A league of drone-racing clubs needs a small quadcopter that pilots fly by the live picture from an on-board camera. It is issued ready to fly, and every member races the same craft. Volunteers mend it at the trackside with hand tools. The clubs own batteries, cameras and spare flight controllers, and these must fit. Races are short, collisions are routine, and packs are changed between heats.

The maker is a small model-aircraft and electronics firm. It has machining, sheet-metal work, several kinds of 3D printing, moulding, composites and circuit-board assembly in house or close by, and buys stock model parts from wholesalers.

| Need | Target or limit |
|---|---|
| Yearly volume | 300 |
| Propellers | 2-inch class |
| Size with rotors turning and battery plugged in | 150 x 150 x 50 mm at most |
| Flying mass | 110 g at most |
| Thrust, in trim | at least 2.5 times the weight |
| Supply; mean power in a race | 7.4 V; 45 W |
| Flight time in a race | 0.07 h |
| Highest rotor speed, unloaded | 50,000 rpm |
| View | level ahead when the craft leans 30 to 40° forward |
| Force up or down at any motor mount | 40 N without lasting bend |
| Battery packs | 68 to 70 x 17 to 18 x 12 to 13 mm, thickness may swell by a tenth; XT30 plug, three-way balance plug |
| Battery change | no tools; release force 10 N at most |
| Camera | 14 x 14 mm body |
| Flight controller | M2 screws on a 25.5 mm square |
| Settings | by USB, with nothing removed but the pack |
| Use | outdoors in dry weather, up to 35 °C |

## Design

**What a race asks of 94 grams**

I start from a design mass of 85 g. The bought pieces come to about 59 g, 28 g of it battery, and the pieces we make, with wiring, to about 35 g. That is 94 g, so I size for 94 g, or 0.92 N.

The pack's middle lies 9 mm behind the middle of the motors, and I estimate the centre of mass 5 mm behind it. The rear pair then carries (33.4 + 5) / 66.8 = 57 % of the weight, or 0.27 N a motor. The rear motors set the limits for thrust and heat.

The hardest load on the structure is a collision: 40 N at a motor mount.

**Room for a pack between the rotors**

An 18 mm pack and a 14 mm camera ask for a fuselage about 22 mm wide. The propellers sweep 52.6 mm, at the height of the roof. On a square layout with motors 66.8 mm apart each way, the blades would reach to 7.1 mm from the centreline and cut the fuselage, which is 11 mm wide on each side. I set the motors 78.8 mm apart across, which leaves 2.1 mm beside the fuselage. Lengthwise 66.8 mm is enough, with 14.2 mm between discs. A 78.8 mm square would also fit the limit, but its arms would be 55.7 mm long instead of 51.7 mm.

The pack could ride on top under a strap. There it would be the first thing to hit the ground after a flip, and it would cover the video transmitter, which must shed 3 W. I put it in the belly, in a bay open at the tail.

The controller's square is turned by 45°, so that each edge faces an arm and takes that motor's three wires. Unturned, the arms would point at the corners, where the screws are. Controller and LED strip are our own 1 mm FR4 boards, etched, placed and reflowed.

**An arm that bends before it breaks**

One flat plate carries motors and controller. Each arm is 6.2 mm wide and 2 mm thick, a section modulus of 4.13 mm³, and the motor sits 37.6 mm from the hub's edge. In 7075-T6, which yields near 500 MPa, that holds 500 x 4.13 / 37.6 = 55 N. At 1.5 mm it would hold 31 N and fail the brief. A printed nylon arm of the same section would yield at about 5 N.

Carbon laminate would save about 4 g. But the controller's screws stand in M2 threads cut in the plate, which laminate holds poorly, and a slightly bent metal arm can be straightened at the track. The plate is drilled, tapped and routed from sheet in one set-up, then tumbled and anodised.

One weakness follows. With some 6 g at its end, an arm rings near 270 Hz, and hover is about 18,000 rpm, or 300 Hz. Silicone grommets keep part of that from the gyro; the rest needs a filter in the controller that follows the rotors' speed, and flight tests.

**Thrust and heat at the rear motors**

The motors are bought 1003 outrunners, 10,000 rpm per volt, driving the propeller directly. I estimate 0.74 N each at 32,000 rpm and 4.3 mN m. All four give 2.96 N, 3.2 times the weight. In trim the rear pair saturates first: 1.48 / 0.57 = 2.6 N, or 2.8 times.

Torque follows thrust, so a rear motor needs 4.3 x 0.27 / 0.74 = 1.6 mN m in hover, and 1.9 mN m in level flight at 35° of lean. The motor's lasting rating is 2.0 mN m, so the margin is thin, and motor heat over a race is to be tested. Two 1.5 x 4 mm ball bearings carry each shaft.

A full climb draws 4 x 5 = 20 A, and the controller holds the total to 21 A. The XT30 pair takes 15 A lasting and 30 A peak; the mean is 45 / 7.4 = 6.1 A. The 0.55 Ah pack stores 4.1 Wh, and 0.07 h at 45 W uses 3.2 Wh.

**Two shells closed by ties**

An upper and a lower shell meet at the plate's top face and carry fairings along the arms. A cable tie round each fairing pair, 40.4 mm out, clamps them on the arm. The fairings stay 0.3 mm apart, so the ties press them on the plate and not on each other. Screws would need bosses in a channel 6.8 mm wide that carries the motor wires. The price is four ties cut at each opening.

Shells, tail fin, rear mount and camera pod are powder-printed PA12. At 300 of each, moulds for shapes with this many undercuts would not pay. The motor guards are needed 1,200 times a year and are alike, so they are moulded in TPU.

**A pack that a thumb releases**

The pack slides in from behind against a foam pad and snaps past a square barb, 3.5 mm high, on a tongue cut in the floor. The tongue is 12 mm wide, 1.8 mm thick and 28.6 mm long to the barb. Pressing it down 3.5 mm takes about 4.4 N at 1.2 % strain. At 20 mm it would take 13 N and miss the limit. A slot in the belly lets the thumb push the pack out, and lets a USB plug reach the controller when the bay is empty.

**Camera, air and radio**

The nose leans back by 35°, so the camera looks level at that lean. Foam presses the camera into its pod and the pod against the upper shell's rim, with hard stops 0.4 mm behind the camera for a knock on the lens. A routed 0.8 mm phenolic plate closes the face.

Air enters by three chin slots, passes under the camera and leaves through the heat sink and a window in the rear mount. I estimate a 50 K rise at the transmitter in flight. On the ground there is no draught, so it runs at a third of its power until armed. It works from 3.1 V, so a sagging pack does not drop the picture.

The antenna points 35° up and back, and stands about 70° up when the craft leans into a race.

**Wires, assembly and repair**

Motors go on the plate first, then guards, controller screws, controller, receiver and capacitor. LED strip and transmitter follow, and all soldering is done on the open frame. Then come the lower shell with the rear mount, the camera pod, the upper shell, fin, ties, propellers and pack. The battery leads are tied to the rear mount, so a tug does not reach the solder. For repair, a propeller pulls off and a guard snaps off; a new motor or controller takes all four propellers off, four cut ties and a soldering iron.

**Check against the brief**

- Volume: met by the processes chosen.
- Propellers: met, 52.6 mm.
- Size: met, 131 mm wide, about 126 mm long with the battery lead's loop, 46 mm high.
- Mass: met at 94 g by sum, though 9 g over my design mass.
- Thrust: 2.8 times in trim by estimate; to be tested.
- Supply: met, 7.4 V. Mean power and flight time: to be tested; the energy suffices.
- 50,000 rpm: met on our own controller, by a cap. At 10,000 rpm per volt x 8.4 V from a full pack, an unloaded rotor would run towards 84,000, so the controller reads each motor's speed from its back-EMF and holds it to 50,000 rpm. That costs no thrust, as a full climb needs 32,000; the cap is to be tested, with the pressed-on propellers. The clubs' spare controllers need the same cap; whether they can be set to it is to be checked, and with one that can't, the limit is missed until its firmware is changed.
- View: met, 35°.
- 40 N: the plate holds 55 N. The nylon fairings bend with it and are to be tested.
- Packs: met by size, swollen or not. A 13 mm pack swollen by a tenth is 14.3 mm thick. In a bay of just that height it may jam, and a lithium pack that is prised out can catch fire, so the bay is 15.3 mm high and leaves it 1 mm. The foam above the pack is 5 mm thick, since a 12 mm pack leaves it 4.2 mm and would sit loose under 4 mm; a swollen pack squeezes it to 1.9 mm. How a swollen pack comes out is to be tested.
- Battery change: no tools, and for an unswollen pack 4.4 N of the 10 N by calculation, before friction. What barb and foam add by friction is to be measured before this counts as met.
- Camera and controller pattern: met, with a 14.4 mm pocket for the 14 mm body and M2 screws on a 25.5 mm square.
- USB: the way through the belly is open, by a 15 x 28 mm slot and an 18 mm window in the plate. The socket isn't in the model yet. It must face down, and whether it does on the clubs' spare controllers is to be checked.
- Mending with hand tools: met for propellers and guards, which pull or snap off. A motor or controller needs soldering. Whether the league accepts an iron at the trackside is still to be asked; if not, those wires need plugs.
- Dry weather: met, but motors and boards lie open, so rain ends a race. Transmitter heat at 35 °C: to be tested.

There is no fuse or switch: the XT30 pair is the only disconnect. The motor screws' heads stand 0.2 mm below the guards, so a blow from straight below lands on steel before TPU. Before release the guard's floor, now 1.2 mm, must become thicker than the 1.4 mm heads.

design.py (build123d, millimetres) builds the pieces and their assembly, and ends with product, the parts list, where each made piece names the folder of its shop programs. Its other words: bodies: what moves as one, the first standing still; joins: how the copies of a body hold; joints: a tree, each at 0 in the pose drawn; flexible: thin and springy; cables: drawn only; order: each copy with the way it comes from, and how far; show: about six seconds of the product at work; in_place: wound, tied or threaded where it sits; yearly: how many are made in a year; spec: the ratings, loads, sizes and flows of such a product; drives: what moves each axis; balances: it walks, flies, swims or balances. Part 1 of 2:

FILE: design.py
"""A 2-inch FPV racing quadcopter. The nose points to -y; left and right are seen from ahead."""
import functools
import math

from build123d import *


# ---- Layout
MOTOR_X, MOTOR_Y = 39.4, 33.4
ARM_LENGTH = math.hypot(MOTOR_X, MOTOR_Y)
ARM_ANGLE = math.degrees(math.atan2(MOTOR_Y, MOTOR_X))
CORNERS = {"front left": (-1, -1), "front right": (1, -1), "rear right": (1, 1), "rear left": (-1, 1)}
SPIN = {"front left": 1, "front right": -1, "rear right": 1, "rear left": -1}  # 1: anticlockwise from above
BLADE_ANGLE = {"front left": -8, "front right": 188, "rear right": 173, "rear left": -5}
SEAM = 21  # top of the plate, where the two shells meet
WALL = 0.9
PLAY = 0.2  # between printed pieces
ROOM = 0.3  # where the errors of two printed pieces add up
LEAD_IN = 0.4  # where printed pieces go together

# ---- Main plate
PLATE_T = 2
PLATE_Z = SEAM - PLATE_T
ARM_W, PAD_D = 6.2, 10.6
HUB_SQUARE, EAR_R, PLATE_FILLET = 28, 2.9, 2
CENTRE_WINDOW, CENTRE_WINDOW_R = 18, 4  # for the USB socket, the boot button and cooling air
SHAFT_RELIEF_D, MOTOR_HOLE_D = 3, 1.6

# ---- Stack: the 25.5 mm whoop pattern, turned 45 degrees
STACK_PITCH = 25.5
STACK_R = STACK_PITCH / math.sqrt(2)
BOARD_T, BOARD_CORNER_R, BOARD_HOLE_D = 1, 2.7, 3
BOARD_SIDE = STACK_PITCH + 2 * BOARD_CORNER_R
GROMMET_D, GROMMET_BELOW, GROMMET_ABOVE = 4.6, 2, 1.4  # as the nut squeezes it, from 5 mm over all to 4.4
NUT_AF, NUT_H = 4, 1.6  # ISO 4032 M2
STACK_SCREW_D, STACK_SCREW_PITCH, STACK_HOLE_D = 2, 0.4, 2.2  # the screws stand tight in tapped holes of the plate, as studs
STACK_SCREW_L, FRONT_SCREW_L, REAR_SCREW_L = 12, 8, 14  # the front one stays under the camera
BUTTON_HEAD = (3.5, 1.3, 1.3)  # diameter, height and key of the two heads over the battery
BOARD_Z = SEAM + GROMMET_BELOW
NYLON_NUT_Z = BOARD_Z + BOARD_T + GROMMET_ABOVE
STRIP_Z = NYLON_NUT_Z + NUT_H
VTX_Z = STRIP_Z + NUT_H  # on a second nut, which leaves the battery leads room
STRIP_W, STRIP_LEDS = 4.4, (10.2, 3.4, -3.4, -10.2)
BOARD_PLACE = Location((0, 0, BOARD_Z), (0, 0, 45))

# Solder pads, in the boards' own coordinates
MOTOR_PAD_X, MOTOR_PAD_PITCH = 14.4, 3.8  # three at each edge
BOARD_EDGES = {"rear right": 0, "rear left": 90, "front left": 180, "front right": 270}
BATTERY_PADS = {"plus": (5.9, 3.2), "minus": (3.2, 5.9)}
SIGNAL_PAD_X, SIGNAL_PAD_FIRST, SIGNAL_PAD_PITCH = 14.45, 5.4, 1.4
SIGNAL_PAD_ROW = [SIGNAL_PAD_FIRST + k * SIGNAL_PAD_PITCH for k in range(4)]
LED_PADS = [(SIGNAL_PAD_X, -t) for t in SIGNAL_PAD_ROW[1:]]  # data, ground, 5 V
CAPACITOR_PADS = [(-t, -SIGNAL_PAD_X) for t in SIGNAL_PAD_ROW[:0:-2]]  # plus, minus
RECEIVER_PADS = [(-SIGNAL_PAD_X, t) for t in SIGNAL_PAD_ROW[1:3]]  # TX, RX
RECEIVER_GROUND_PAD = (9.4, -14.7)
VIDEO_PADS = [(t, SIGNAL_PAD_X) for t in SIGNAL_PAD_ROW]  # TX, RX, ground, battery
WIRE_Z = 25.6  # thin wires lie between the controller's parts and the strip
STRIP_PADS = [(13.4, -1), (13.4, 1), (13.4, 0)]  # data and ground below, 5 V on top

# ---- Fuselage
TOP_HALF, BELLY_HALF, ROOF_Z, ROOF_EDGE, TAIL_EDGE = 11, 10.1, 33, 0.7, 1
NOSE_Y, NOSE_Z, CAMERA_TILT = -39.7, 16.5, 35  # the nose's lower edge, and its lean
NOSE = Plane((0, NOSE_Y, NOSE_Z), (1, 0, 0), (0, -math.cos(math.radians(CAMERA_TILT)), math.sin(math.radians(CAMERA_TILT))))
TAIL_Y, CHIN_Y = 39.5, -28.5
ROOF_BREAK_Y, ROOF_APEX, ROOF_TAIL_Z, ROOF_NOSE_Z = 4, (0, 22, 35.3), 32, 32
BROW_PEAK, BROW_CORNER, BROW_FOOT = (0, 29.8), (7.9, 27.1), (10.3, 19)  # across and up the nose
BROW_TIP, BROW_SIDE = (0, 1.2, ROOF_Z), (8.5, -10, ROOF_Z)
RIM_DEPTH, RIM_W = 1.8, 1.1
NOSE_OPENING = [(9, RIM_W), (9, 16.5), (7.1, 26.3), (0, 28.7)]  # half of it, across and up the nose
WINDOW_HALF, WINDOW_TOP = 5.6, 30.6
LAP_H, LAP_HALF = 1.6, TOP_HALF - WALL - PLAY  # the belly's wall reaches up inside the top shell
INNER_HALF = LAP_HALF - WALL
LAP_FRONT = (11.5, 13.3)  # where the lap's foot and top meet the pod's back, up the nose
TAIL_RIB, TAIL_RIB_X = 1, 7.6  # ribs that key the rear mount
INTAKE_W, INTAKE_PITCH, INTAKE_Z = 4, 5.4, (7.5, 13.5)  # three slots in the chin for cooling air

# ---- Battery bay, for 2S stick packs of 68 to 70 x 17 to 18 x 12 to 13 that may swell by a tenth
BATTERY, BATTERY_R = (17.5, 69, 12.5), 1.5
BAY_HALF, BAY_H, FLOOR_T = 9.3, 15.3, 1.8  # 1 mm higher than the thickest swollen pack
BELLY_Z = 0  # the belly's underside, on which the craft stands
FLOOR_Z = BELLY_Z + FLOOR_T
CEILING_Z = FLOOR_Z + BAY_H
RAIL_X, RAIL_Y, DECK_Y = 6.6, -25.4, 22.5
DECK_Z = CEILING_Z + 2 * WALL  # the deck lies on the rails
BULKHEAD_Y, BULKHEAD_T, BULKHEAD_TOP, BULKHEAD_RIB_TOP = -28.2, 1.2, 15.4, 12  # the pack's whole front end bears on it
CUSHION, CUSHION_FITTED, CUSHION_Y = (16, 11, 4), 2.8, 31  # one foam pad presses the pack against the barb, another on the floor
DECK_CUSHION = (16, 11, 5)  # the one over the pack: it reaches a 12 mm pack and gives way to a swollen one
BATTERY_Y = BULKHEAD_Y + CUSHION_FITTED
BATTERY_END = BATTERY_Y + BATTERY[1]
TONGUE_W, TONGUE_ROOT_Y, TONGUE_SLIT = 12, 15, 0.6  # the catch's spring: 4.4 N on the barb frees the pack
CATCH_W, CATCH_H, CATCH_LAND, CATCH_ANGLE = 8, 3.5, 0.8, 30  # the barb stands outside the mouth, where a thumb presses its ramp
FLARE_L, FLARE_SIDE, FLARE_UP = 1.8, 0.5, 0.9  # the mouth's lead-in
THUMB_SLOT, THUMB_SLOT_R, THUMB_SLOT_Y = (15, 28), 3, -5.5  # a thumb slides the pack out here, and a USB plug goes in

# ---- Arm fairings: u runs along the arm from the centre, v across it
FAIRING_HALF, FAIRING_TOP, FAIRING_EDGE = 4.3, 26.7, 0.9
FAIRING_ROOT_U, FAIRING_END_U, LIP_U, LIP_H = 14.6, 44.6, 42.3, 1
RIDGE_TIP_U, RIDGE_Z, RIDGE_HALF = 41.4, 31.4, 3.7
KEEL_ROOT_U, KEEL_END_U, KEEL_ROOT_Z, KEEL_END_Z, KEEL_EDGE = 8, 42.8, 11.2, 15.2, 1
KEEL_TOP = SEAM - ROOM  # the fairings stay apart, so that the ties bear on the plate
BELL_GAP, RIDGE_SINK = 1.2, 0.4
FOOT_RELIEF = (5.4, 4.4)  # the slanted foot beside the board's corner: along and up
KEEL_WALL, WIRE_GATE = 1.3, (4, 3)
TIE_U, TIE_W, TIE_T, TIE_HEAD, TIE_HEAD_Z = 40.4, 2.5, 1, (4.7, 3.6, 5), 16.9
JAW_U = TIE_U - TIE_W / 2  # from here on both fairings bear on the arm, so that the tie clamps it

# ---- Motor guard, about the motor's axis
GUARD_OUTLINE = [(9.9, 2.4), (1.2, 8.8), (-2.4, 8.8), (-8.4, 4.8)]  # half of it
GUARD_FLOOR, GUARD_TOP, GUARD_BEVEL, GUARD_FOOT_BEVEL = 1.2, 2, 1.3, 1.2
GUARD_HOLE_D = 2.9  # the motor screws' heads pass the floor and bear on the plate
GUARD_LIP, GUARD_LIP_LAND, GUARD_LIP_ARC, GUARD_LIP_L = 0.7, 0.6, 40, 2  # four lips snap over the plate: two in the motor base's scallops, two on the arm

# ---- Motor 1003, heights from its mounting face
BELL_D, MOTOR_H, SHAFT_D, SHAFT_L = 13.5, 8.5, 1.5, 13
MOTOR_PCD, MOTOR_SCREW_D, MOTOR_SCREW_L = 6.6, 1.4, 4  # the three-screw micro motor pattern
BASE_D, BASE_T, TUBE_D, SCALLOP_ANGLE = 9.8, 2, 4.8, 60
STATOR_D, STATOR_H, STATOR_Z, TEETH, MAGNETS = 10, 3, 3.6, 9, 12
TOOTH_W, YOKE_D, AIR_GAP, MAGNET_T, COIL_T = 0.8, 5.8, 0.15, 1, 0.55
RING_Z, RING_H, SPOKES = 3.1, 4, 5
RING_BORE = STATOR_D + 2 * (AIR_GAP + MAGNET_T)
BEARING_D, BEARING_W = 4, 1.2  # 681X
BEARING_Z = (0.8, STATOR_Z + STATOR_H - BEARING_W)
CLIP_Z, CLIP_T, CLIP_GROOVE_D = 0.3, 0.3, 1.1

# ---- Propeller 2023
HUB_D, HUB_H, BLADES = 10, 5, 3
HUB_BORE, HUB_CHAMFER = 1.49, 0.2  # a plain bore, tight on the 1.5 mm shaft over its whole length
HUB_HOLES = [(2.6, 2, 28), (2.9, 1.7, 110)]  # radius, diameter and angle of each pair
BLADE_EDGE, BLADE_CAMBER = 0.15, 0.04
BLADE_PROFILE = [(0, 0), (0.04, 0.5), (0.12, 0.83), (0.3, 1), (0.55, 0.85), (0.8, 0.45), (1, 0)]  # share of the chord, share of the thickness
BLADE = [  # radius; y and z of the leading edge; y and z of the trailing edge; upright thickness
    (2.6, 3, 4, -3.4, 1.1, 1.3),
    (5, 3.1, 4.4, -4.4, 0.7, 1.15),
    (8, 3.2, 4.7, -5.4, 0.4, 0.95),
    (12, 3.1, 4.8, -5.8, 0.4, 0.8),
    (16, 2.7, 4.7, -5.1, 0.8, 0.65),
    (20, 2, 4.4, -4.2, 1.6, 0.55),
    (23, 1.2, 3.9, -3.7, 2, 0.45),
    (25.2, 0.2, 3.4, -3.4, 2.2, 0.4),
    (26.1, -0.7, 3, -3.3, 2.2, 0.3),
]

# ---- Camera, pod and nose plate: depths behind the nose's rim
LENS_UP, LENS_D, LENS_HOLE_D, LENS_DEPTH = 17, 6.4, 7, 0.3
NOSE_PLATE_T, NOSE_PLATE_CORNER_R = 0.8, 0.5
CAMERA_W, CAMERA_CORNER_R, CAMERA_FRONT, CAMERA_BACK = 14, 1, 5.4, 9.3  # the 14 mm nano camera standard
POD_BACK, POD_SHOULDER_UP = 8.4, 16
POD_SIDE_UP = 20  # the pocket's side walls end here, where the crown narrows
POD_CROWN = [(8.8, 17), (7.1, 26.1), (0, 28.4)]  # across and up the nose
DUCT_W, DUCT_DEPTH = 13, 5  # cooling air passes under the camera
PAD, PAD_FITTED, PAD_UP = (2.5, 6, 3), 2.2, 15.8  # two foam pads press the camera into the pod and the pod against the rim
POST_X, POST_UP, POST_BACK_Y = 3.6, (11, 19), -19  # their seats, on either side of the front nut
STOP_GAP, STOP_UP, STOP_BACK_Y = 0.4, (11, 21), -18  # beside each pad a hard stop takes a knock on the lens

# ---- Tail fin and rear mount
FIN_ROOT_Z, FIN_TIP_Z = 34.4, 46
FIN_ROOT = [(-0.9, 18.2), (0, 18.2), (3.9, 30), (5.6, 39.3), (0.9, 39.3), (-1, 30)]
FIN_TIP = [(9.4, 41), (10.2, 41), (10.6, 43), (11, 46.5), (10.2, 46.5), (9.5, 43)]  # blunt, for the thinnest wall that prints
FIN_BASE = [(0, 20, 35.6), (4.6, 30.2, 35.4), (9.8, TAIL_Y, 32.9), (4.4, TAIL_Y, 35.6)]
PEG_D, PEG_Y, PEG_Z = 2.4, (26, 33), 32.6
MOUNT_HALF, MOUNT_T, MOUNT_TOP = 10.5, 2.6, 31.2
MOUNT_Y = TAIL_Y + PLAY / 2
MOUTH_Y = MOUNT_Y + MOUNT_T
SHOULDER_HALF, SHOULDER_Y, SHOULDER_Z, SHOULDER_T, SHOULDER_FOOT_Z = 8.3, 44.7, 33.8, 1.4, 29.2
BOSS = Plane((0, 41, 31.4), (1, 0, 0), (0, 1, 0.7))  # the antenna's axis
BOSS_L = 12
BOSS_SECTIONS = {0.6: [(2.4, -2.4), (5, 0.6), (3.6, 2.6)], 7.5: [(2.8, -2.4), (6.7, 0.6), (4.4, 3)], BOSS_L: [(4.8, -3), (5.6, 0.6), (4.2, 2.6)]}
RAMP_HALF, RAMP = 3.3, [(38.2, 33), (38.2, 37.2), (39.5, 40.1), (40.6, 40.1), (43, 36), (43, 33)]
LOOP_W, LOOP_R, LOOP = 3, 1.5, [(39.5, 38), (39.5, 40.1), (48.8, 45.9), (53.4, 39.6), (51.5, 37)]
LOOP_EYE = [(42.6, 38.9), (48.1, 42.7), (50.6, 39.4), (45, 36)]
SPIGOT_LIP, SPIGOT_TOP, CHEEK_L, CHEEK_H = 1.2, 31.3, 3.4, 3.6
LEDGE_Y, LEDGE_L, LEDGE_T, LEDGE_GAP = 35.5, 2.3, 1.2, 6  # under the transmitter's rear edge; the antenna goes in through the gap
OUTLET_W, OUTLET_R = 12, 1
LEAD_D, ANCHOR_L, ANCHOR_T, ANCHOR_LUG = 1.8, 3.4, 2.2, (5.6, 1.2)  # 20 AWG silicone wire, and what it is tied to
SILL_Z = DECK_Z + ANCHOR_T

# ---- Bought electronics
XH_BODY, XH_PITCH, BALANCE_AT = (4.2, 7.5, 9.8), 2.5, (-9.6, 55, 5.2)  # JST XH, three ways, hanging behind the pack
VTX_W, VTX_FRONT_Y, VTX_BACK_Y = 14.6, 7, 36.6
SINK_W, SINK_H, SINK_BASE, SINK_FINS, SINK_FIN_T, SINK_Y = 14, 5, 1, 6, 0.6, 28.1  # under the transmitter's radio, with its fins along the draught
TAPE = (6, 5, 2)
TAPE_Z = BOARD_Z + BOARD_T
RECEIVER, RECEIVER_AT = (10, 10, 1), (-3.8, -8.5, TAPE_Z + TAPE[2])
CAPACITOR_D, CAPACITOR_L, CAPACITOR_BED = 6.3, 11, 0.6  # the bed is how deep it lies in its tape
CAPACITOR_AT = (5.5, -13.5, TAPE_Z + TAPE[2] - CAPACITOR_BED + CAPACITOR_D / 2)
ANTENNA_D, ANTENNA_L, ANTENNA_COVER = 3, 11, 1.2
PLUG_W, PLUG_H, PLUG_L, PLUG_PITCH = 10.2, 5.2, 20, 5  # a mated XT30 pair, with shrink sleeves over its solder cups
PLUG_MOUTH, PLUG_ENTRY, PLUG_WALL, CUP_L = 13, 5, 0.6, 4
PLUG = Plane((-6.2, 56.3, 12.4), (-1, 4, -4), (4, 0, -1))  # the mated pair, hanging behind the tail


def both_sides(half):
    """An outline that is symmetric about its second axis, from its right half."""
    return half + [(-a, b) for a, b in reversed(half) if a]


def on_nose(across, up, depth=0.0):
    return tuple(NOSE.from_local_coords((across, up, -depth)))


def arm_place(corner):
    """Puts x along that arm."""
    sx, sy = CORNERS[corner]
    return Rot(0, 0, math.degrees(math.atan2(sy * MOTOR_Y, sx * MOTOR_X)))


def motor_place(corner):
    return arm_place(corner) * Pos(ARM_LENGTH, 0, SEAM)


def four_arms(solid):
    """A solid drawn along x, on the rear right arm and mirrored to the other three."""
    rear = arm_place("rear right") * solid
    pair = [rear, mirror(rear, Plane.YZ, mode=Mode.PRIVATE)]
    return pair + [mirror(s, Plane.XZ, mode=Mode.PRIVATE) for s in pair]


def faceted(box, facets, inset=0.0):
    """A block (half width, y0, y1, z0, z1) with facets cut off both sides; each facet is three points, and inset moves it inward."""
    half, y0, y1, z0, z1 = box
    solid = Solid.make_box(2 * half, y1 - y0, z1 - z0, Plane((-half, y0, z0)))
    inside = Vector(0, (y0 + y1) / 2, z0)
    for points in facets:
        for side in (1, -1):
            a, b, c = (Vector(side * x, y, z) for x, y, z in points)
            normal = (b - a).cross(c - a).normalized()
            normal *= 1 if normal.dot(a - inside) > 0 else -1
            solid = solid.split(Plane(a - normal * inset, z_dir=normal), Keep.BOTTOM)
            if abs(normal.X) < 1e-9:
                break
    return solid


def behind_nose(solid, depth):
    return solid.split(NOSE.offset(-depth), Keep.BOTTOM)


@functools.cache
def canopy(inset=0.0):
    """The top shell's body with its brow; with an inset, the room inside it, open below and behind."""
    shoulder, tail = (TOP_HALF, ROOF_BREAK_Y, ROOF_Z), (TOP_HALF, TAIL_Y, ROOF_TAIL_Z)
    roof = [
        [(0, 0, ROOF_Z), (1, 0, ROOF_Z), (0, 1, ROOF_Z)],
        [(0, BROW_SIDE[1], ROOF_Z), BROW_SIDE, (0, CHIN_Y, ROOF_NOSE_Z)],
        [(TOP_HALF, 0, ROOF_Z - ROOF_EDGE), (TOP_HALF - ROOF_EDGE, 0, ROOF_Z), (TOP_HALF, 1, ROOF_Z - ROOF_EDGE)],
    ]
    hump = [[(0, ROOF_BREAK_Y, ROOF_Z), shoulder, ROOF_APEX], [shoulder, ROOF_APEX, tail], [(TOP_HALF, ROOF_BREAK_Y, ROOF_Z - ROOF_EDGE), (TOP_HALF - ROOF_EDGE, ROOF_BREAK_Y, ROOF_Z), (TOP_HALF, TAIL_Y, ROOF_TAIL_Z - TAIL_EDGE)]]
    peak, corner, foot = on_nose(*BROW_PEAK), on_nose(*BROW_CORNER), on_nose(*BROW_FOOT)
    brow = [[peak, corner, BROW_TIP], [corner, BROW_SIDE, BROW_TIP], [corner, foot, BROW_SIDE]]
    half, low = TOP_HALF - inset, SEAM - inset
    front = faceted((half, NOSE_Y, ROOF_BREAK_Y, low, FIN_TIP_Z), roof, inset)
    rear = faceted((half, ROOF_BREAK_Y, TAIL_Y + inset, low, FIN_TIP_Z), hump, inset)
    cowl = faceted((BROW_FOOT[0] - inset, NOSE_Y, ROOF_BREAK_Y, ROOF_Z - 4, FIN_TIP_Z), brow, inset)
    return behind_nose(front.fuse(rear, cowl).clean().solid(), RIM_DEPTH if inset else 0)


def plate_outline(grow=0.0):
    with BuildSketch(mode=Mode.PRIVATE) as outline:
        Rectangle(HUB_SQUARE, HUB_SQUARE, rotation=45)
        with PolarLocations(STACK_R, 4):
            Circle(EAR_R)
        for side in (1, -1):
            Rectangle(2 * ARM_LENGTH, ARM_W, rotation=side * ARM_ANGLE)
        with GridLocations(2 * MOTOR_X, 2 * MOTOR_Y, 2, 2):
            Circle(PAD_D / 2)
        fillet(outline.vertices(), PLATE_FILLET)
        if grow:
            offset(amount=grow)
    return outline.sketch


def make_main_plate():
    with BuildPart() as plate:
        extrude(plate_outline(), amount=PLATE_T)
        with BuildSketch():
            RectangleRounded(CENTRE_WINDOW, CENTRE_WINDOW, CENTRE_WINDOW_R, rotation=45)
            with PolarLocations(STACK_R, 4):
                Circle(STACK_SCREW_D / 2)  # tapped M2
            for corner in CORNERS:
                with Locations(arm_place(corner) * Pos(ARM_LENGTH, 0)):
                    Circle(SHAFT_RELIEF_D / 2)
                    with PolarLocations(MOTOR_PCD / 2, 3):
                        Circle(MOTOR_HOLE_D / 2)
        extrude(amount=PLATE_T, mode=Mode.SUBTRACT)
    return plate.part


def fairing_section(grow=0.0):
    """Across an upper fairing, as (v, z)."""
    half, top, edge = FAIRING_HALF + grow, FAIRING_TOP + grow, FAIRING_EDGE + 0.6 * grow
    return both_sides([(half, SEAM), (half, top - edge), (half - edge, top)])


def keel_z(u):
    return KEEL_ROOT_Z + (KEEL_END_Z - KEEL_ROOT_Z) * (u - KEEL_ROOT_U) / (KEEL_END_U - KEEL_ROOT_U)


def keel_section(u, top, grow=0.0):
    """Across a lower fairing, as (v, z)."""
    half, low, edge = FAIRING_HALF + grow, keel_z(u) - grow, KEEL_EDGE + 0.6 * grow
    return both_sides([(half - edge, low), (half, low + edge), (half, top)])


def upper_fairing():
    with BuildPart() as fairing:
        with BuildSketch(Plane.YZ.offset(FAIRING_ROOT_U)):
            Polygon(*fairing_section(), align=None)
        extrude(amount=LIP_U - FAIRING_ROOT_U)
        with BuildSketch(Plane.YZ.offset(LIP_U)):  # the lip that keeps the zip tie on
            Polygon(*both_sides([(FAIRING_HALF, SEAM + GUARD_TOP + ROOM), (FAIRING_HALF + LIP_H / 2, SEAM + GUARD_TOP + LIP_H), *fairing_section(LIP_H)[1:3]]), align=None)
        extrude(amount=FAIRING_END_U - LIP_U)
        with Locations((ARM_LENGTH, 0, SEAM)):
            Cylinder(BELL_D / 2 + BELL_GAP, 2 * MOTOR_H, mode=Mode.SUBTRACT)
        with BuildSketch(Plane.YZ.offset(FAIRING_ROOT_U)) as root:  # the ridge
            Polygon((-RIDGE_HALF, FAIRING_TOP - RIDGE_SINK), (RIDGE_HALF, FAIRING_TOP - RIDGE_SINK), (0, RIDGE_Z), align=None)
        loft([root.sketch.face(), Vertex(RIDGE_TIP_U, 0, FAIRING_TOP - RIDGE_SINK)], ruled=True)
    return fairing.part


def make_top_shell():
    with BuildPart() as way:  # for the motor wires
        with BuildSketch(Plane.YZ.offset(KEEL_ROOT_U)):
            Polygon(*fairing_section(-WALL), align=None)
        extrude(amount=JAW_U - KEEL_ROOT_U)
        with Locations((JAW_U, 0, SEAM)):
            Box(ARM_LENGTH - JAW_U, *WIRE_GATE, align=(Align.MIN, Align.CENTER, Align.MIN))
    with BuildPart() as relief:
        with BuildSketch(Plane.XZ):
            Polygon((FAIRING_ROOT_U, SEAM), (FAIRING_ROOT_U + FOOT_RELIEF[0], SEAM), (FAIRING_ROOT_U, SEAM + FOOT_RELIEF[1]), align=None)
        extrude(amount=FAIRING_HALF)
    fairings, foot = four_arms(upper_fairing()), SEAM + LAP_H + PLAY
    with BuildPart() as shell:
        add(canopy())
        add(fairings)
        add(canopy(WALL), mode=Mode.SUBTRACT)
        add(four_arms(way.part) + four_arms(relief.part), mode=Mode.SUBTRACT)
        with BuildSketch(NOSE):
            Polygon(*both_sides(NOSE_OPENING), align=None)
        extrude(amount=-RIM_DEPTH, mode=Mode.SUBTRACT)
        with BuildSketch(Plane.XY.offset(SEAM)):  # room for the controller
            Rectangle(BOARD_SIDE + 1, BOARD_SIDE + 1, rotation=45)
        extrude(amount=FAIRING_TOP - WALL - SEAM, mode=Mode.SUBTRACT)
        with BuildSketch(Plane.XY.offset(SEAM)):  # side windows
            Rectangle(2 * TOP_HALF, 2 * WINDOW_HALF)
        extrude(amount=WINDOW_TOP - SEAM, mode=Mode.SUBTRACT)
        with BuildSketch(Plane.XZ.offset(-TAIL_Y)):  # ribs that key the rear mount
            for side in (1, -1):
                Polygon(*[(side * x, z) for x, z in ((TAIL_RIB_X, foot + 2 * LEAD_IN), (TAIL_RIB_X + 2 * LEAD_IN, foot), (TOP_HALF - WALL / 2, foot), (TOP_HALF - WALL / 2, ROOF_TAIL_Z - WALL / 2), (TAIL_RIB_X, ROOF_TAIL_Z + WALL / 2))][::side], align=None)
        extrude(amount=TAIL_RIB)
        with BuildSketch(Plane.XY.offset(WINDOW_TOP)):  # notch for the rear mount, a hole and a slot for the fin's pegs
            with Locations((0, TAIL_Y)):
                Rectangle(2 * (RAMP_HALF + PLAY), 2 * (TAIL_Y - RAMP[0][0] + PLAY))
            with Locations((0, PEG_Y[0])):
                Circle(PEG_D / 2 + PLAY)
            with Locations((0, PEG_Y[1])):
                SlotCenterToCenter(2 * ROOM, PEG_D + 2 * PLAY, rotation=90)
        extrude(amount=6, mode=Mode.SUBTRACT)
    return shell.part


def lower_fairing(end, grow=0.0):
    """With a negative grow, the trough inside it."""
    with BuildPart() as fairing:
        for u in (KEEL_ROOT_U, end):
            with BuildSketch(Plane.YZ.offset(u)):
                Polygon(*keel_section(u, KEEL_TOP, grow), align=None)
        loft(ruled=True)
    return fairing.part


def camera_post(depth, ups, back_y):
    """The side view of a post behind the camera, whose face lies at that depth; it stands on a rail."""
    low, high = (on_nose(0, up, depth)[1:] for up in ups)
    return [low, (low[0], CEILING_Z), (back_y, CEILING_Z), (back_y, high[1]), high]


def make_bottom_shell():
    top = SEAM + LAP_H
    sill = on_nose(0, 0, RIM_DEPTH)
    side_view = [(NOSE_Y, NOSE_Z), sill[1:], (CHIN_Y, BELLY_Z), (TAIL_Y, BELLY_Z), (TAIL_Y, top), on_nose(0, LAP_FRONT[1], POD_BACK + ROOM)[1:2] + (top,), (on_nose(0, LAP_FRONT[0], POD_BACK + ROOM)[1], SEAM), (on_nose(0, (SEAM - NOSE_Z) / NOSE.y_dir.Z)[1], SEAM)]
    room = [on_nose(0, RIM_W, -1)[1:], on_nose(0, RIM_W, RIM_DEPTH + 1.4)[1:], (CHIN_Y, FLOOR_Z), (TAIL_Y, FLOOR_Z), (TAIL_Y, top), (NOSE_Y, top)]
    chin_y = lambda z: CHIN_Y + (sill[1] - CHIN_Y) * (z - BELLY_Z) / (sill[2] - BELLY_Z)
    fairings, troughs, seat = four_arms(lower_fairing(KEEL_END_U)), four_arms(lower_fairing(JAW_U, -KEEL_WALL)), plate_outline(PLAY)
    with BuildPart() as funnel:  # leads an arm into its seat
        with BuildSketch(Plane.YZ.offset(FAIRING_ROOT_U)):
            Polygon(*both_sides([(ARM_W / 2 + PLAY, KEEL_TOP - 2 * LEAD_IN), (ARM_W / 2 + PLAY + LEAD_IN, KEEL_TOP)]), align=None)
        extrude(amount=KEEL_END_U - FAIRING_ROOT_U)
    with BuildPart() as shell:
        add(fairings)
        add(troughs, mode=Mode.SUBTRACT)
        with BuildSketch(Plane.YZ):
            Polygon(*side_view, align=None)
        extrude(amount=BELLY_HALF, both=True)
        with BuildSketch(Plane.YZ):
            Polygon(*room, align=None)
        extrude(amount=INNER_HALF, both=True, mode=Mode.SUBTRACT)
        with BuildSketch(Plane.XZ.offset(-TAIL_Y)):  # the lap is set back, and tapers into the top shell
            Polygon((LAP_HALF, KEEL_TOP), (TOP_HALF, KEEL_TOP), (TOP_HALF, top), (LAP_HALF - LEAD_IN, top), (LAP_HALF, top - 2 * LEAD_IN), align=None)
            mirror(about=Plane.YZ)
        extrude(amount=TAIL_Y - NOSE_Y, mode=Mode.SUBTRACT)
        with BuildSketch(Plane.XZ.offset(-MOUTH_Y)):  # the collar round the bay's mouth: part of the belly, since loose legs of nylon would snap
            with Locations((0, BELLY_Z)):
                Rectangle(2 * MOUNT_HALF, DECK_Z - BELLY_Z, align=(Align.CENTER, Align.MIN))
        extrude(amount=MOUTH_Y - TAIL_Y)
        with BuildSketch(Plane.XY.offset(FLOOR_Z)):  # the bulkhead ahead of the battery, braced against the chin
            with Locations((0, BULKHEAD_Y - BULKHEAD_T / 2)):
                Rectangle(2 * INNER_HALF, BULKHEAD_T)
        extrude(amount=BULKHEAD_TOP - FLOOR_Z)
        with BuildSketch(*[Plane.YZ.offset(side * INTAKE_PITCH / 2) for side in (1, -1)]):
            Polygon((CHIN_Y, FLOOR_Z), (CHIN_Y, BULKHEAD_RIB_TOP), (chin_y(BULKHEAD_RIB_TOP) + WALL / 2, BULKHEAD_RIB_TOP), (chin_y(FLOOR_Z) + WALL / 2, FLOOR_Z), align=None)
        extrude(amount=WALL / 2, both=True)
        with BuildSketch(Plane.XZ.offset(BULKHEAD_T - BULKHEAD_Y)):  # air intakes
            with Locations((0, sum(INTAKE_Z) / 2)), GridLocations(INTAKE_PITCH, 0, 3, 1):
                RectangleRounded(INTAKE_W, INTAKE_Z[1] - INTAKE_Z[0], 1)
        extrude(amount=BULKHEAD_Y - NOSE_Y, mode=Mode.SUBTRACT)
        with BuildSketch(Plane.XZ.offset(-MOUTH_Y)):  # the bay
            with Locations((0, FLOOR_Z + BAY_H / 2)):
                Rectangle(2 * BAY_HALF, BAY_H)
        extrude(amount=MOUTH_Y - BULKHEAD_Y, mode=Mode.SUBTRACT)
        for y, flare in ((MOUTH_Y - FLARE_L, 0), (MOUTH_Y, 1)):
            with BuildSketch(Plane.XZ.offset(-y)):
                with Locations((0, FLOOR_Z + BAY_H / 2)):
                    Rectangle(2 * (BAY_HALF + flare * FLARE_SIDE), BAY_H + 2 * flare * FLARE_UP)
        loft(ruled=True, mode=Mode.SUBTRACT)
        with BuildSketch(Plane.XY.offset(CEILING_Z)):  # rails over the battery
            with Locations((0, (RAIL_Y + TAIL_Y) / 2)):
                Rectangle(2 * INNER_HALF, TAIL_Y - RAIL_Y)
                Rectangle(2 * RAIL_X, TAIL_Y - RAIL_Y, mode=Mode.SUBTRACT)
        extrude(amount=WALL)
        with BuildSketch(Plane.XY.offset(DECK_Z)):  # the deck, between battery and heat sink
            with Locations((0, (DECK_Y + TAIL_Y) / 2)):
                Rectangle(2 * INNER_HALF, TAIL_Y - DECK_Y)
        extrude(amount=-WALL)
        with BuildSketch(Plane.XZ.offset(-TAIL_Y)):  # ribs that key the rear mount
            Polygon((TAIL_RIB_X, DECK_Z), (INNER_HALF, DECK_Z), (INNER_HALF, top), (TAIL_RIB_X + 2 * LEAD_IN, top), (TAIL_RIB_X, top - 2 * LEAD_IN), align=None)
            mirror(about=Plane.YZ)
        extrude(amount=TAIL_RIB)
        for start, outline in ((POST_X, camera_post(CAMERA_BACK + PAD_FITTED, POST_UP, POST_BACK_Y)), (POST_X + PAD[0], camera_post(CAMERA_BACK + STOP_GAP, STOP_UP, STOP_BACK_Y))):
            with BuildSketch(Plane.YZ.offset(start), Plane.YZ.offset(-INNER_HALF)):
                Polygon(*outline, align=None)
            extrude(amount=INNER_HALF - start)
        extrude(Pos(0, 0, PLATE_Z) * seat, amount=top, mode=Mode.SUBTRACT)
        add(four_arms(funnel.part), mode=Mode.SUBTRACT)
        with BuildSketch(Plane.XY.offset(SEAM)):  # the lap stops short of the stack
            Rectangle(2 * TOP_HALF, 2 * STACK_R)
        extrude(amount=LAP_H, mode=Mode.SUBTRACT)
        with BuildSketch(Plane.XY.offset(BELLY_Z)):  # the thumb slot, and the slits that free the catch's tongue
            with Locations((0, THUMB_SLOT_Y)):
                RectangleRounded(*THUMB_SLOT, THUMB_SLOT_R)
            with Locations((0, MOUTH_Y)), GridLocations(TONGUE_W + TONGUE_SLIT, 0, 2, 1):
                SlotOverall(2 * (MOUTH_Y - TONGUE_ROOT_Y), TONGUE_SLIT, rotation=90)
        extrude(amount=FLOOR_T, mode=Mode.SUBTRACT)
        with BuildSketch(Plane.YZ):  # the barb, square to the pack's end
            crest, tip = FLOOR_Z + CATCH_H, BATTERY_END + CATCH_LAND + CATCH_H / math.tan(math.radians(CATCH_ANGLE))
            Polygon((MOUTH_Y - FLARE_L, BELLY_Z), (tip, BELLY_Z), (tip, FLOOR_Z), (BATTERY_END + CATCH_LAND, crest), (BATTERY_END, crest), (BATTERY_END, FLOOR_Z), (MOUTH_Y - FLARE_L, FLOOR_Z), align=None)
        extrude(amount=CATCH_W / 2, both=True)
    return shell.part


def guard_lip(edge):
    """Across a lip that snaps over an edge of the plate, with its lead-in on top."""
    tip, wall = edge - GUARD_LIP, edge + PLAY
    return [(tip, 0), (wall, 0), (wall, GUARD_LIP_LAND + wall - tip), (tip, GUARD_LIP_LAND)]


def make_motor_guard():
    """z = 0 is the top of the plate; the arm comes in from -x."""
    outline = GUARD_OUTLINE + [(u, -v) for u, v in reversed(GUARD_OUTLINE)]
    with BuildPart() as guard:
        with BuildSketch(Plane.XY.offset(-PLATE_T - GUARD_FLOOR)):
            Polygon(*outline, align=None)
        extrude(amount=GUARD_FLOOR + PLATE_T + GUARD_TOP)
        outer = lambda edges: [e for e in edges if e.center().X > GUARD_OUTLINE[-1][0] + 0.1]
        chamfer(outer(guard.edges().group_by(Axis.Z)[-1]), GUARD_BEVEL)
        chamfer(outer(guard.edges().group_by(Axis.Z)[0]), GUARD_FOOT_BEVEL)
        extrude(Pos(-ARM_LENGTH, 0, -PLATE_T) * arm_place("rear right").inverse() * plate_outline(PLAY), amount=PLATE_T + GUARD_TOP, mode=Mode.SUBTRACT)
        for side in (1, -1):
            with BuildSketch(Plane.XZ.rotated((0, 0, side * SCALLOP_ANGLE - GUARD_LIP_ARC / 2))):
                Polygon(*guard_lip(PAD_D / 2), align=None)
            revolve(axis=Axis.Z, revolution_arc=GUARD_LIP_ARC)
        with BuildSketch(Plane.YZ.offset(GUARD_OUTLINE[-1][0] + GUARD_LIP_L / 2)):
            Polygon(*guard_lip(ARM_W / 2), align=None)
            mirror(about=Plane.YZ)
        extrude(amount=GUARD_LIP_L / 2, both=True)
        with BuildSketch(Plane.XY.offset(-PLATE_T)):
            with PolarLocations(MOTOR_PCD / 2, 3):
                Circle(GUARD_HOLE_D / 2)
        extrude(amount=-GUARD_FLOOR, mode=Mode.SUBTRACT)
    return guard.part


def nose_plate_outline():
    with BuildSketch(mode=Mode.PRIVATE) as outline:
        Polygon(*both_sides(NOSE_OPENING), align=None)
        offset(amount=-PLAY, kind=Kind.INTERSECTION)
        fillet(outline.vertices(), NOSE_PLATE_CORNER_R)
    return outline.sketch


def make_nose_plate():
    with BuildPart() as plate:
        extrude(nose_plate_outline(), amount=NOSE_PLATE_T)
        with Locations((0, LENS_UP, NOSE_PLATE_T)):
            Hole(LENS_HOLE_D / 2)
    return plate.part


def make_camera_pod():
    """In the nose's coordinates, with its face on z = 0."""
    length, pocket = POD_BACK - RIM_DEPTH, CAMERA_W + 2 * PLAY
    seam_up = lambda depth: (SEAM + PLAY / 2 - on_nose(0, 0, depth)[2]) / NOSE.y_dir.Z
    with BuildPart() as pod:
        with BuildSketch():
            Polygon(*both_sides([(POD_CROWN[0][0], RIM_W + ROOM), *POD_CROWN]), align=None)
        extrude(amount=-length)
        with BuildSketch(Plane.XY.offset(RIM_DEPTH - CAMERA_FRONT)):
            with Locations((0, LENS_UP)):
                RectangleRounded(pocket, pocket, CAMERA_CORNER_R)
            with Locations((0, POD_SIDE_UP)):
                Rectangle(2 * LAP_HALF, LENS_UP + pocket / 2 - POD_SIDE_UP, align=(Align.CENTER, Align.MIN))
        extrude(amount=-length, mode=Mode.SUBTRACT)
        chamfer(pod.edges().group_by(Axis.Z)[0], LEAD_IN / 2)
        with BuildSketch(Plane.YZ.offset(-LAP_HALF), Plane.YZ.offset(pocket / 2 + LEAD_IN)):  # shoulders: they stand on the belly's walls, behind the top shell's rim
            Polygon((seam_up(POD_BACK), -length), (POD_SHOULDER_UP, -length), (POD_SHOULDER_UP, 0), (seam_up(RIM_DEPTH), 0), align=None)
        extrude(amount=LAP_HALF - pocket / 2 - LEAD_IN)
        with BuildSketch(Plane.XY.offset(RIM_DEPTH - DUCT_DEPTH)):
            Rectangle(DUCT_W, LENS_UP - pocket / 2 - WALL - LEAD_IN / 2, align=(Align.CENTER, Align.MIN))
        extrude(amount=-length, mode=Mode.SUBTRACT)
        with Locations((0, LENS_UP)):
            Hole(LENS_HOLE_D / 2)
    return pod.part


def make_tail_fin():
    nose, knee, corner, back = FIN_BASE
    with BuildPart() as blade:
        for z, points in ((FIN_ROOT_Z, FIN_ROOT), (FIN_TIP_Z, FIN_TIP)):
            with BuildSketch(Plane.XY.offset(z)):
                Polygon(*points, align=None)
        loft(ruled=True)
    saddle = faceted((corner[0], nose[1], TAIL_Y - PLAY, PEG_Z - 1, back[2]), [[knee, corner, back]])
    with BuildPart() as fin:
        with BuildSketch(Plane.XY.offset(PEG_Z - 1)):
            Polygon(*both_sides([(0, nose[1]), (knee[0] - 1, knee[1]), corner[:2]]), align=None)
        extrude(amount=5)
        add(saddle, mode=Mode.INTERSECT)
        add(blade.part)
        mirror(about=Plane.YZ)
        add(canopy(), mode=Mode.SUBTRACT)
        with BuildSketch(Plane.XY.offset(PEG_Z)):
            with Locations(*[(0, y) for y in PEG_Y]):
                Circle(PEG_D / 2)
        extrude(amount=back[2] - PEG_Z)
        chamfer([e for e in fin.edges().filter_by(GeomType.CIRCLE) if abs(e.arc_center.Z - PEG_Z) < 0.01], LEAD_IN)
        with BuildSketch(Plane.XY.offset(PEG_Z)):  # notch for the rear mount
            with Locations((0, RAMP[0][0] - PLAY)):
                Rectangle(2 * (RAMP_HALF + PLAY), BOSS_L, align=(Align.CENTER, Align.MIN))
        extrude(amount=FIN_TIP_Z, mode=Mode.SUBTRACT)
    return fin.part


def make_rear_mount():
    back, edge = MOUTH_Y, INNER_HALF - PLAY
    groove_y, neck = TAIL_Y - TAIL_RIB - ROOM, TAIL_RIB_X - PLAY
    with BuildPart() as mount:
        with BuildSketch(Plane.XY.offset(DECK_Z)):  # the spigot, grooved for the shells' ribs
            Polygon(*both_sides([(edge, groove_y - SPIGOT_LIP), (edge, groove_y), (neck, groove_y), (neck, MOUNT_Y)]), align=None)
        extrude(amount=SPIGOT_TOP - DECK_Z)
        chamfer(mount.edges().filter_by(Axis.X).filter_by_position(Axis.Y, groove_y - 0.01, groove_y + 0.01), LEAD_IN)
        with BuildSketch(Plane.XY.offset(SILL_Z)):
            Rectangle(OUTLET_W, MOUNT_Y, align=(Align.CENTER, Align.MIN))
        extrude(amount=SPIGOT_TOP, mode=Mode.SUBTRACT)
        with BuildSketch(Plane.XZ.offset(-back)):  # the wall that closes the tail; it stands on the belly's collar
            with Locations((0, DECK_Z)):
                Rectangle(2 * MOUNT_HALF, MOUNT_TOP - DECK_Z, align=(Align.CENTER, Align.MIN))
            with Locations((0, (SILL_Z + SHOULDER_FOOT_Z) / 2)):  # the way out for cooling air and for the battery lead with its plug
                RectangleRounded(OUTLET_W, SHOULDER_FOOT_Z - SILL_Z, OUTLET_R, mode=Mode.SUBTRACT)
        extrude(amount=MOUNT_T)
        inner, under = VTX_W / 2 + ROOM, VTX_Z - PLAY - LEDGE_T
        with BuildSketch(Plane.XZ.offset(SPIGOT_LIP - groove_y)):  # cheeks and ledges keep the transmitter from turning and rocking on its screw
            Polygon((inner, under), (edge, under), (edge, under + CHEEK_H), (inner + LEAD_IN, under + CHEEK_H), (inner, under + CHEEK_H - 2 * LEAD_IN), align=None)
            mirror(about=Plane.YZ)
        extrude(amount=CHEEK_L)
        with BuildSketch(Plane.XY.offset(under)):
            with Locations((0, LEDGE_Y + LEDGE_L / 2)):
                Rectangle(2 * edge, LEDGE_L)
                Rectangle(LEDGE_GAP, LEDGE_L, mode=Mode.SUBTRACT)
        extrude(amount=LEDGE_T)
        with BuildSketch(Plane.XY.offset(SILL_Z)):  # the anchor that the battery lead is tied to
            with Locations((0, back)):
                Rectangle(2 * LEAD_D, ANCHOR_L, align=(Align.CENTER, Align.MIN))
            with Locations((0, back + ANCHOR_L)):
                Rectangle(*ANCHOR_LUG, align=(Align.CENTER, Align.MIN))
        extrude(amount=-ANCHOR_T)
        with BuildSketch(Plane.YZ):  # shoulder
            Polygon((MOUNT_Y, SHOULDER_FOOT_Z), (back, SHOULDER_FOOT_Z), (SHOULDER_Y, SHOULDER_Z - SHOULDER_T), (SHOULDER_Y, SHOULDER_Z), (MOUNT_Y, SHOULDER_Z), align=None)
        extrude(amount=SHOULDER_HALF, both=True)
        for length, half in BOSS_SECTIONS.items():  # antenna boss
            with BuildSketch(BOSS.offset(length)):
                Polygon(*both_sides(half), align=None)
        loft(ruled=True)
        with BuildSketch(Plane.YZ):
            Polygon(*RAMP[::-1], align=None)
        extrude(amount=RAMP_HALF, both=True)
        with BuildSketch(Plane.YZ) as loop:
            Polygon(*LOOP[::-1], align=None)
            fillet(loop.vertices().sort_by(Axis.Y)[-1], LOOP_R)
            Polygon(*LOOP_EYE[::-1], align=None, mode=Mode.SUBTRACT)
        extrude(amount=LOOP_W / 2, both=True)
        with BuildSketch(BOSS.offset(BOSS_L - ANTENNA_COVER)):  # the antenna's bore
            Circle(ANTENNA_D / 2 + PLAY)
        extrude(amount=-2 * BOSS_L, mode=Mode.SUBTRACT)
    return mount.part


def make_flight_controller():
    with BuildPart() as board:
        with BuildSketch():
            RectangleRounded(BOARD_SIDE, BOARD_SIDE, BOARD_CORNER_R)
            with GridLocations(STACK_PITCH, STACK_PITCH, 2, 2):
                Circle(BOARD_HOLE_D / 2, mode=Mode.SUBTRACT)
        extrude(amount=BOARD_T)
    return board.part


def make_led_strip():
    with BuildPart() as board:
        with BuildSketch():
            SlotCenterToCenter(2 * STACK_R, STRIP_W)
            with GridLocations(2 * STACK_R, 0, 2, 1):
                Circle(STACK_HOLE_D / 2, mode=Mode.SUBTRACT)
        extrude(amount=BOARD_T)
    return board.part


# ---- Bought parts

def ring(outer, bore, z, height):
    with BuildPart() as part:
        with BuildSketch(Plane.XY.offset(z)):
            Circle(outer / 2)
            Circle(bore / 2, mode=Mode.SUBTRACT)
        extrude(amount=height)
    return part.part


def blade_section(row, hand):
    """A cambered aerofoil across the blade."""
    x, lead_y, lead_z, trail_y, trail_z, thickness = row
    camber, chord = BLADE_CAMBER * (lead_y - trail_y), [t for t, _ in BLADE_PROFILE]
    back, face = ([Vector(x, hand * (lead_y + (trail_y - lead_y) * t), lead_z + (trail_z - lead_z) * t + 4 * t * (1 - t) * camber + side * (BLADE_EDGE + (thickness - BLADE_EDGE) * full) / 2) for t, full in BLADE_PROFILE] for side in (1, -1))
    return Wire([Edge.make_spline(back, parameters=chord), Edge.make_line(back[-1], face[-1]), Edge.make_spline(face, parameters=chord), Edge.make_line(face[0], back[0])])


def propeller(hand):
    with BuildPart() as prop:
        Cylinder(HUB_D / 2, HUB_H, align=(Align.CENTER, Align.CENTER, Align.MIN))
        Hole(HUB_BORE / 2)
        chamfer(prop.edges().filter_by(GeomType.CIRCLE), HUB_CHAMFER)
        with PolarLocations(0, BLADES):
            add(Solid.make_loft([blade_section(row, hand) for row in BLADE]))
        for radius, d, angle in HUB_HOLES:
            with PolarLocations(radius, 2, hand * angle):
                Hole(d / 2)
    return prop.part


def make_propeller_ccw():
    return propeller(1)


def make_propeller_cw():
    return propeller(-1)


def make_motor_base():
    with BuildPart() as base:
        with BuildSketch():
            Circle(BASE_D / 2)
            with PolarLocations(BASE_D / 2 + 0.6, 3, SCALLOP_ANGLE):
                Circle(2.4, mode=Mode.SUBTRACT)  # the leads leave by one of these
            with PolarLocations(MOTOR_PCD / 2, 3):
                Circle(MOTOR_SCREW_D / 2, mode=Mode.SUBTRACT)
        extrude(amount=BASE_T)
        Cylinder(TUBE_D / 2, STATOR_Z + STATOR_H, align=(Align.CENTER, Align.CENTER, Align.MIN))
        Hole(BEARING_D / 2 - 0.3)
        Hole(BEARING_D / 2, BEARING_Z[0] + BEARING_W)
        with Locations((0, 0, STATOR_Z + STATOR_H)):
            Hole(BEARING_D / 2, BEARING_W)
    return base.part


def make_motor_stator():
    with BuildPart() as stator:
        with BuildSketch(Plane.XY.offset(STATOR_Z)):
            Circle(STATOR_D / 2)
            Circle(STATOR_D / 2 - 0.4, mode=Mode.SUBTRACT)
            with PolarLocations(STATOR_D / 2, TEETH, 180 / TEETH):
                Rectangle(1.4, 0.7, mode=Mode.SUBTRACT)
            with PolarLocations((STATOR_D + YOKE_D) / 4 - 0.2, TEETH):
                Rectangle((STATOR_D - YOKE_D) / 2, TOOTH_W)
            Circle(YOKE_D / 2)
            Circle(TUBE_D / 2, mode=Mode.SUBTRACT)
        extrude(amount=STATOR_H)
    return stator.part


def make_motor_winding():
    """Nine coils, joined by their star point under the stator."""
    with BuildPart() as winding:
        planes = [(Rot(0, 0, k * 360 / TEETH) * Pos(YOKE_D / 2, 0, STATOR_Z + STATOR_H / 2)) * Plane.YZ.location for k in range(TEETH)]
        with BuildSketch(*planes):
            RectangleRounded(TOOTH_W + 2 * COIL_T, STATOR_H + 2 * COIL_T, COIL_T)
            Rectangle(TOOTH_W, STATOR_H, mode=Mode.SUBTRACT)
        extrude(amount=(STATOR_D - YOKE_D) / 2 - 0.55)
        with BuildSketch(Plane.XY.offset(STATOR_Z - COIL_T - 0.2)):
            Circle(YOKE_D / 2 + 0.7)
            Circle(YOKE_D / 2, mode=Mode.SUBTRACT)
        extrude(amount=0.4)
    return winding.part


def make_motor_bearing_outer():
    return ring(BEARING_D, 2.8, 0, BEARING_W)


def make_motor_bearing_inner():
    return ring(2.7, SHAFT_D, 0, BEARING_W)


def make_motor_ring():
    with BuildPart() as flux:
        add(ring(BELL_D, RING_BORE, RING_Z, RING_H))
        chamfer(flux.edges().filter_by(GeomType.CIRCLE).group_by(SortBy.RADIUS)[-1], 0.15)
    return flux.part


def make_motor_magnet():
    with BuildPart() as magnet:
        with BuildSketch(Plane.XZ):
            with Locations((RING_BORE / 2 - MAGNET_T / 2, STATOR_Z + STATOR_H / 2)):
                Rectangle(MAGNET_T, STATOR_H)
        revolve(axis=Axis.Z, revolution_arc=360 / MAGNETS - 4)
    return magnet.part

def make_motor_cap():
    shaft, bore, seat, rim = SHAFT_D / 2, RING_BORE / 2, STATOR_Z + STATOR_H, RING_Z + RING_H
    with BuildPart() as cap:
        with BuildSketch(Plane.XZ):
            Polygon((shaft, seat), (1.2, seat), (1.9, 7.6), (4.8, 7.5), (5.5, seat), (bore, seat), (bore, rim), (6.5, rim), (6.3, 7.6), (4.4, MOTOR_H), (shaft, MOTOR_H), align=None)
        revolve(axis=Axis.Z)
        with BuildSketch(Plane.XY.offset(seat)) as windows:
            Circle(5.9)
            Circle(2.6, mode=Mode.SUBTRACT)
            with PolarLocations(4, SPOKES):
                Rectangle(5, 1, mode=Mode.SUBTRACT)
            fillet(windows.vertices(), 0.5)
        extrude(amount=MOTOR_H, mode=Mode.SUBTRACT)
    return cap.part


def make_motor_shaft():
    with BuildPart() as shaft:
        Cylinder(SHAFT_D / 2, SHAFT_L, align=(Align.CENTER, Align.CENTER, Align.MIN))
        chamfer(shaft.edges().group_by(Axis.Z)[-1], 0.2)
        add(ring(SHAFT_D, CLIP_GROOVE_D, CLIP_Z, CLIP_T), mode=Mode.SUBTRACT)
    return shaft.part


def make_motor_shim():
    return ring(2.4, SHAFT_D, CLIP_Z + CLIP_T, BEARING_Z[0] - CLIP_Z - CLIP_T)


def make_motor_clip():
    with BuildPart() as clip:
        add(ring(2.6, CLIP_GROOVE_D, CLIP_Z, CLIP_T))
        Box(2, 0.8, 2, align=(Align.MIN, Align.CENTER, Align.CENTER), mode=Mode.SUBTRACT)
    return clip.part


def screw(d, length, head_d, head_h, key, rounding=0.1):
    with BuildPart() as part:
        Cylinder(head_d / 2, head_h, align=(Align.CENTER, Align.CENTER, Align.MIN))
        fillet(part.edges().group_by(Axis.Z)[-1], rounding * head_h)
        Cylinder(d / 2, length, align=(Align.CENTER, Align.CENTER, Align.MAX))
        chamfer(part.edges().group_by(Axis.Z)[0], d / 8)
        with BuildSketch(Plane.XY.offset(head_h)):
            RegularPolygon(key / 2, 6, major_radius=False)
        extrude(amount=-0.55 * head_h, mode=Mode.SUBTRACT)
    return part.part


def make_motor_screw():
    return screw(MOTOR_SCREW_D, MOTOR_SCREW_L, 2.6, 1.4, 1.3)


def make_stack_screw():
    return screw(STACK_SCREW_D, STACK_SCREW_L, 3.8, 2, 1.5)


def make_front_stack_screw():
    return screw(STACK_SCREW_D, FRONT_SCREW_L, *BUTTON_HEAD, rounding=0.7)


def make_rear_stack_screw():
    return screw(STACK_SCREW_D, REAR_SCREW_L, *BUTTON_HEAD, rounding=0.7)


def make_nut():
    with BuildPart() as nut:
        with BuildSketch():
            RegularPolygon(NUT_AF / 2, 6, major_radius=False)
        extrude(amount=NUT_H)
        with BuildSketch(Plane.XZ):
            Polygon((STACK_SCREW_D / 2, 0), (NUT_AF / 2, 0), (2.4, 0.25), (2.4, NUT_H - 0.25), (NUT_AF / 2, NUT_H), (STACK_SCREW_D / 2, NUT_H), align=None)
        revolve(axis=Axis.Z, mode=Mode.INTERSECT)
    return nut.part


def make_grommet():
    with BuildPart() as grommet:
        add(ring(GROMMET_D, STACK_SCREW_D + 0.05, 0, GROMMET_BELOW + BOARD_T + GROMMET_ABOVE))
        fillet(grommet.edges().filter_by(GeomType.CIRCLE).group_by(SortBy.RADIUS)[-1], 0.5)
        add(ring(GROMMET_D, BOARD_HOLE_D, GROMMET_BELOW, BOARD_T), mode=Mode.SUBTRACT)
    return grommet.part


def make_zip_tie():
    """Drawn tight round both fairings, with its head at -y; x runs along the arm."""
    loop = lambda grow: [*keel_section(JAW_U, SEAM, grow)[:2], *fairing_section(grow)[1:3]]
    with BuildPart() as tie:
        with BuildSketch(Plane.YZ) as strap:
            Polygon(*both_sides(loop(TIE_T)), align=None)
            fillet(strap.vertices(), 1.5)
            Polygon(*both_sides(loop(0)), align=None, mode=Mode.SUBTRACT)
        extrude(amount=TIE_W / 2, both=True)
        with Locations((0, -FAIRING_HALF - TIE_HEAD[1] / 2, TIE_HEAD_Z)):
            head = Box(*TIE_HEAD, mode=Mode.PRIVATE)
        add(head.fillet(0.6, head.edges()))
        with Locations((0, -FAIRING_HALF - TIE_HEAD[1], TIE_HEAD_Z)):
            Box(TIE_W + 0.2, 2.4, 2, mode=Mode.SUBTRACT)  # the slot, in which the tail is cut off
    return tie.part


def make_lead_tie():
    """Drawn tight round the anchor and the two leads on it; z = 0 is the anchor's top, and y runs along the leads."""
    height = ANCHOR_T + LEAD_D
    with BuildPart() as tie:
        with BuildSketch(Plane.XZ):
            with Locations((0, LEAD_D - height / 2)):
                RectangleRounded(2 * (LEAD_D + TIE_T), height + 2 * TIE_T, TIE_T)
                Rectangle(2 * LEAD_D, height, mode=Mode.SUBTRACT)
        extrude(amount=TIE_W / 2, both=True)
        with Locations((0, 0, LEAD_D + TIE_HEAD[1] / 2)):
            head = Box(TIE_HEAD[2], TIE_HEAD[0], TIE_HEAD[1], mode=Mode.PRIVATE)
        add(head.fillet(0.6, head.edges()))
        with Locations((0, 0, LEAD_D + TIE_HEAD[1])):
            Box(2, TIE_W + 0.2, 2.4, mode=Mode.SUBTRACT)  # the slot, in which the tail is cut off
    return tie.part


def foam(size):
    """At its free thickness; z = 0 is its sticky face."""
    with BuildPart() as pad:
        Box(*size, align=(Align.CENTER, Align.CENTER, Align.MIN))
    return pad.part


def make_camera_pad():
    return foam(PAD)


def make_battery_pad():
    return foam(CUSHION)


def make_deck_pad():
    return foam(DECK_CUSHION)


def make_mounting_tape():
    return foam(TAPE)


def make_camera():
    """Looks along +z; z = 0 is the nose's rim."""
    with BuildPart() as camera:
        with BuildSketch(Plane.XY.offset(-CAMERA_BACK)):
            RectangleRounded(CAMERA_W, CAMERA_W, CAMERA_CORNER_R)
        extrude(amount=CAMERA_BACK - CAMERA_FRONT)
        with BuildSketch(Plane.XY.offset(-CAMERA_FRONT)):
            Circle(LENS_D / 2)
        extrude(amount=CAMERA_FRONT - LENS_DEPTH)
        chamfer(camera.edges().group_by(Axis.Z)[-1], 0.3)
        with Locations((0, 0, -LENS_DEPTH)):
            CounterBoreHole(1, LENS_D / 2 - 0.8, 0.5, 1.5)
    return camera.part


def make_camera_lens():
    with BuildPart() as lens:
        with BuildSketch(Plane.XZ):
            with BuildLine():
                radius = LENS_D / 2 - 0.8
                Polyline((0, 0.3), (0, -0.5), (radius, -0.5), (radius, -0.1))
                RadiusArc((radius, -0.1), (0, 0.3), -7.4)
            make_face()
        revolve(axis=Axis.Z)
    return lens.part


def make_video_transmitter():
    """The origin is its hole for the rear stack screw."""
    with BuildPart() as vtx:
        with BuildSketch():
            with Locations((0, (VTX_FRONT_Y + VTX_BACK_Y) / 2 - STACK_R)):
                RectangleRounded(VTX_W, VTX_BACK_Y - VTX_FRONT_Y, 1)
            Circle(STACK_HOLE_D / 2, mode=Mode.SUBTRACT)
        extrude(amount=BOARD_T)
        with BuildSketch(Plane.XY.offset(BOARD_T)):
            with Locations((0, 9)):
                RectangleRounded(VTX_W - 2, 11, 0.6)  # shield over the radio
            with Locations((0, -5.5)):
                Rectangle(5, 4)  # encoder chip
            with Locations((0, -9.6)):
                Rectangle(9, 1.8)  # camera socket
            with Locations((0, 16.6)):
                Circle(1)  # U.FL socket
        extrude(amount=1.4)
    return vtx.part


def make_heat_sink():
    """z = 0 is its taped face, and the fins run along y."""
    with BuildPart() as sink:
        with BuildSketch(Plane.XZ):
            Rectangle(SINK_W, SINK_BASE, align=(Align.CENTER, Align.MIN))
            with GridLocations((SINK_W - SINK_FIN_T) / (SINK_FINS - 1), 0, SINK_FINS, 1):
                Rectangle(SINK_FIN_T, SINK_H, align=(Align.CENTER, Align.MIN))
        extrude(amount=SINK_W / 2, both=True)
    return sink.part


def make_receiver():
    with BuildPart() as receiver:
        Box(*RECEIVER, align=(Align.CENTER, Align.CENTER, Align.MIN))
        with BuildSketch(Plane.XY.offset(RECEIVER[2])):
            with Locations((1.8, 0)):
                Rectangle(4, 4)
        extrude(amount=0.9)
        with Locations((-3, -2.8, RECEIVER[2])):
            Box(3, 3, 3.6, align=(Align.CENTER, Align.CENTER, Align.MIN))  # ceramic antenna
    return receiver.part


def make_antenna():
    with BuildPart() as antenna:
        Cylinder(ANTENNA_D / 2, ANTENNA_L, align=(Align.CENTER, Align.CENTER, Align.MAX))
        fillet(antenna.edges().filter_by(GeomType.CIRCLE), 0.6)
    return antenna.part


def make_capacitor():
    with BuildPart() as can:
        Cylinder(CAPACITOR_D / 2, CAPACITOR_L, align=(Align.CENTER, Align.CENTER, Align.MIN))
        fillet(can.edges().filter_by(GeomType.CIRCLE), 0.5)
    return can.part


def make_battery():
    with BuildPart() as pack:
        Box(*BATTERY, align=(Align.CENTER, Align.MIN, Align.MIN))
        fillet(pack.edges(), BATTERY_R)
    return pack.part


def make_balance_plug():
    with BuildPart() as plug:
        Box(*XH_BODY)
        with BuildSketch(Plane.XZ.offset(XH_BODY[1] / 2)):
            with GridLocations(0, XH_PITCH, 1, 3):
                Rectangle(1, 1)
        extrude(amount=-4, mode=Mode.SUBTRACT)
    return plug.part


def plug_body(length, shrink=0.0):
    """The XT30 outline along z: round on the minus side, square on the plus side."""
    with BuildSketch(mode=Mode.PRIVATE) as outline:
        Rectangle(PLUG_W - shrink, PLUG_H - shrink)
        fillet(outline.vertices().group_by(Axis.X)[0], (PLUG_H - shrink) / 2 - 0.3)
    return Solid.extrude(outline.face(), (0, 0, length))


def make_lead_plug():
    with BuildPart() as plug:
        add(plug_body(PLUG_MOUTH))
        add(Pos(0, 0, PLUG_MOUTH - PLUG_ENTRY) * plug_body(PLUG_ENTRY, 2 * PLUG_WALL), mode=Mode.SUBTRACT)
    return plug.part


def make_battery_plug():
    with BuildPart() as plug:
        add(Pos(0, 0, PLUG_MOUTH - PLUG_ENTRY) * plug_body(PLUG_ENTRY, 2 * PLUG_WALL))
        add(Pos(0, 0, PLUG_MOUTH) * plug_body(PLUG_L - PLUG_MOUTH))
    return plug.part


if __name__ == "__main__":
    motors = [motor_place(c) for c in CORNERS]
    rotors = [Pos(sx * MOTOR_X, sy * MOTOR_Y, SEAM) * Rot(0, 0, BLADE_ANGLE[c]) for c, (sx, sy) in CORNERS.items()]
    stack = [Pos(STACK_R, 0), Pos(-STACK_R, 0), Pos(0, STACK_R), Pos(0, -STACK_R)]
    from_below, on_bell = Rot(180, 0, 0), Pos(0, 0, MOTOR_H)
    tie_turn = lambda c: Rot(0, 0, 0 if CORNERS[c][0] * CORNERS[c][1] > 0 else 180)
    guard, base, stator, winding = make_motor_guard(), make_motor_base(), make_motor_stator(), make_motor_winding()
    outer, inner, flux_ring, magnet = make_motor_bearing_outer(), make_motor_bearing_inner(), make_motor_ring(), make_motor_magnet()
    cap, shaft, shim, clip = make_motor_cap(), make_motor_shaft(), make_motor_shim(), make_motor_clip()
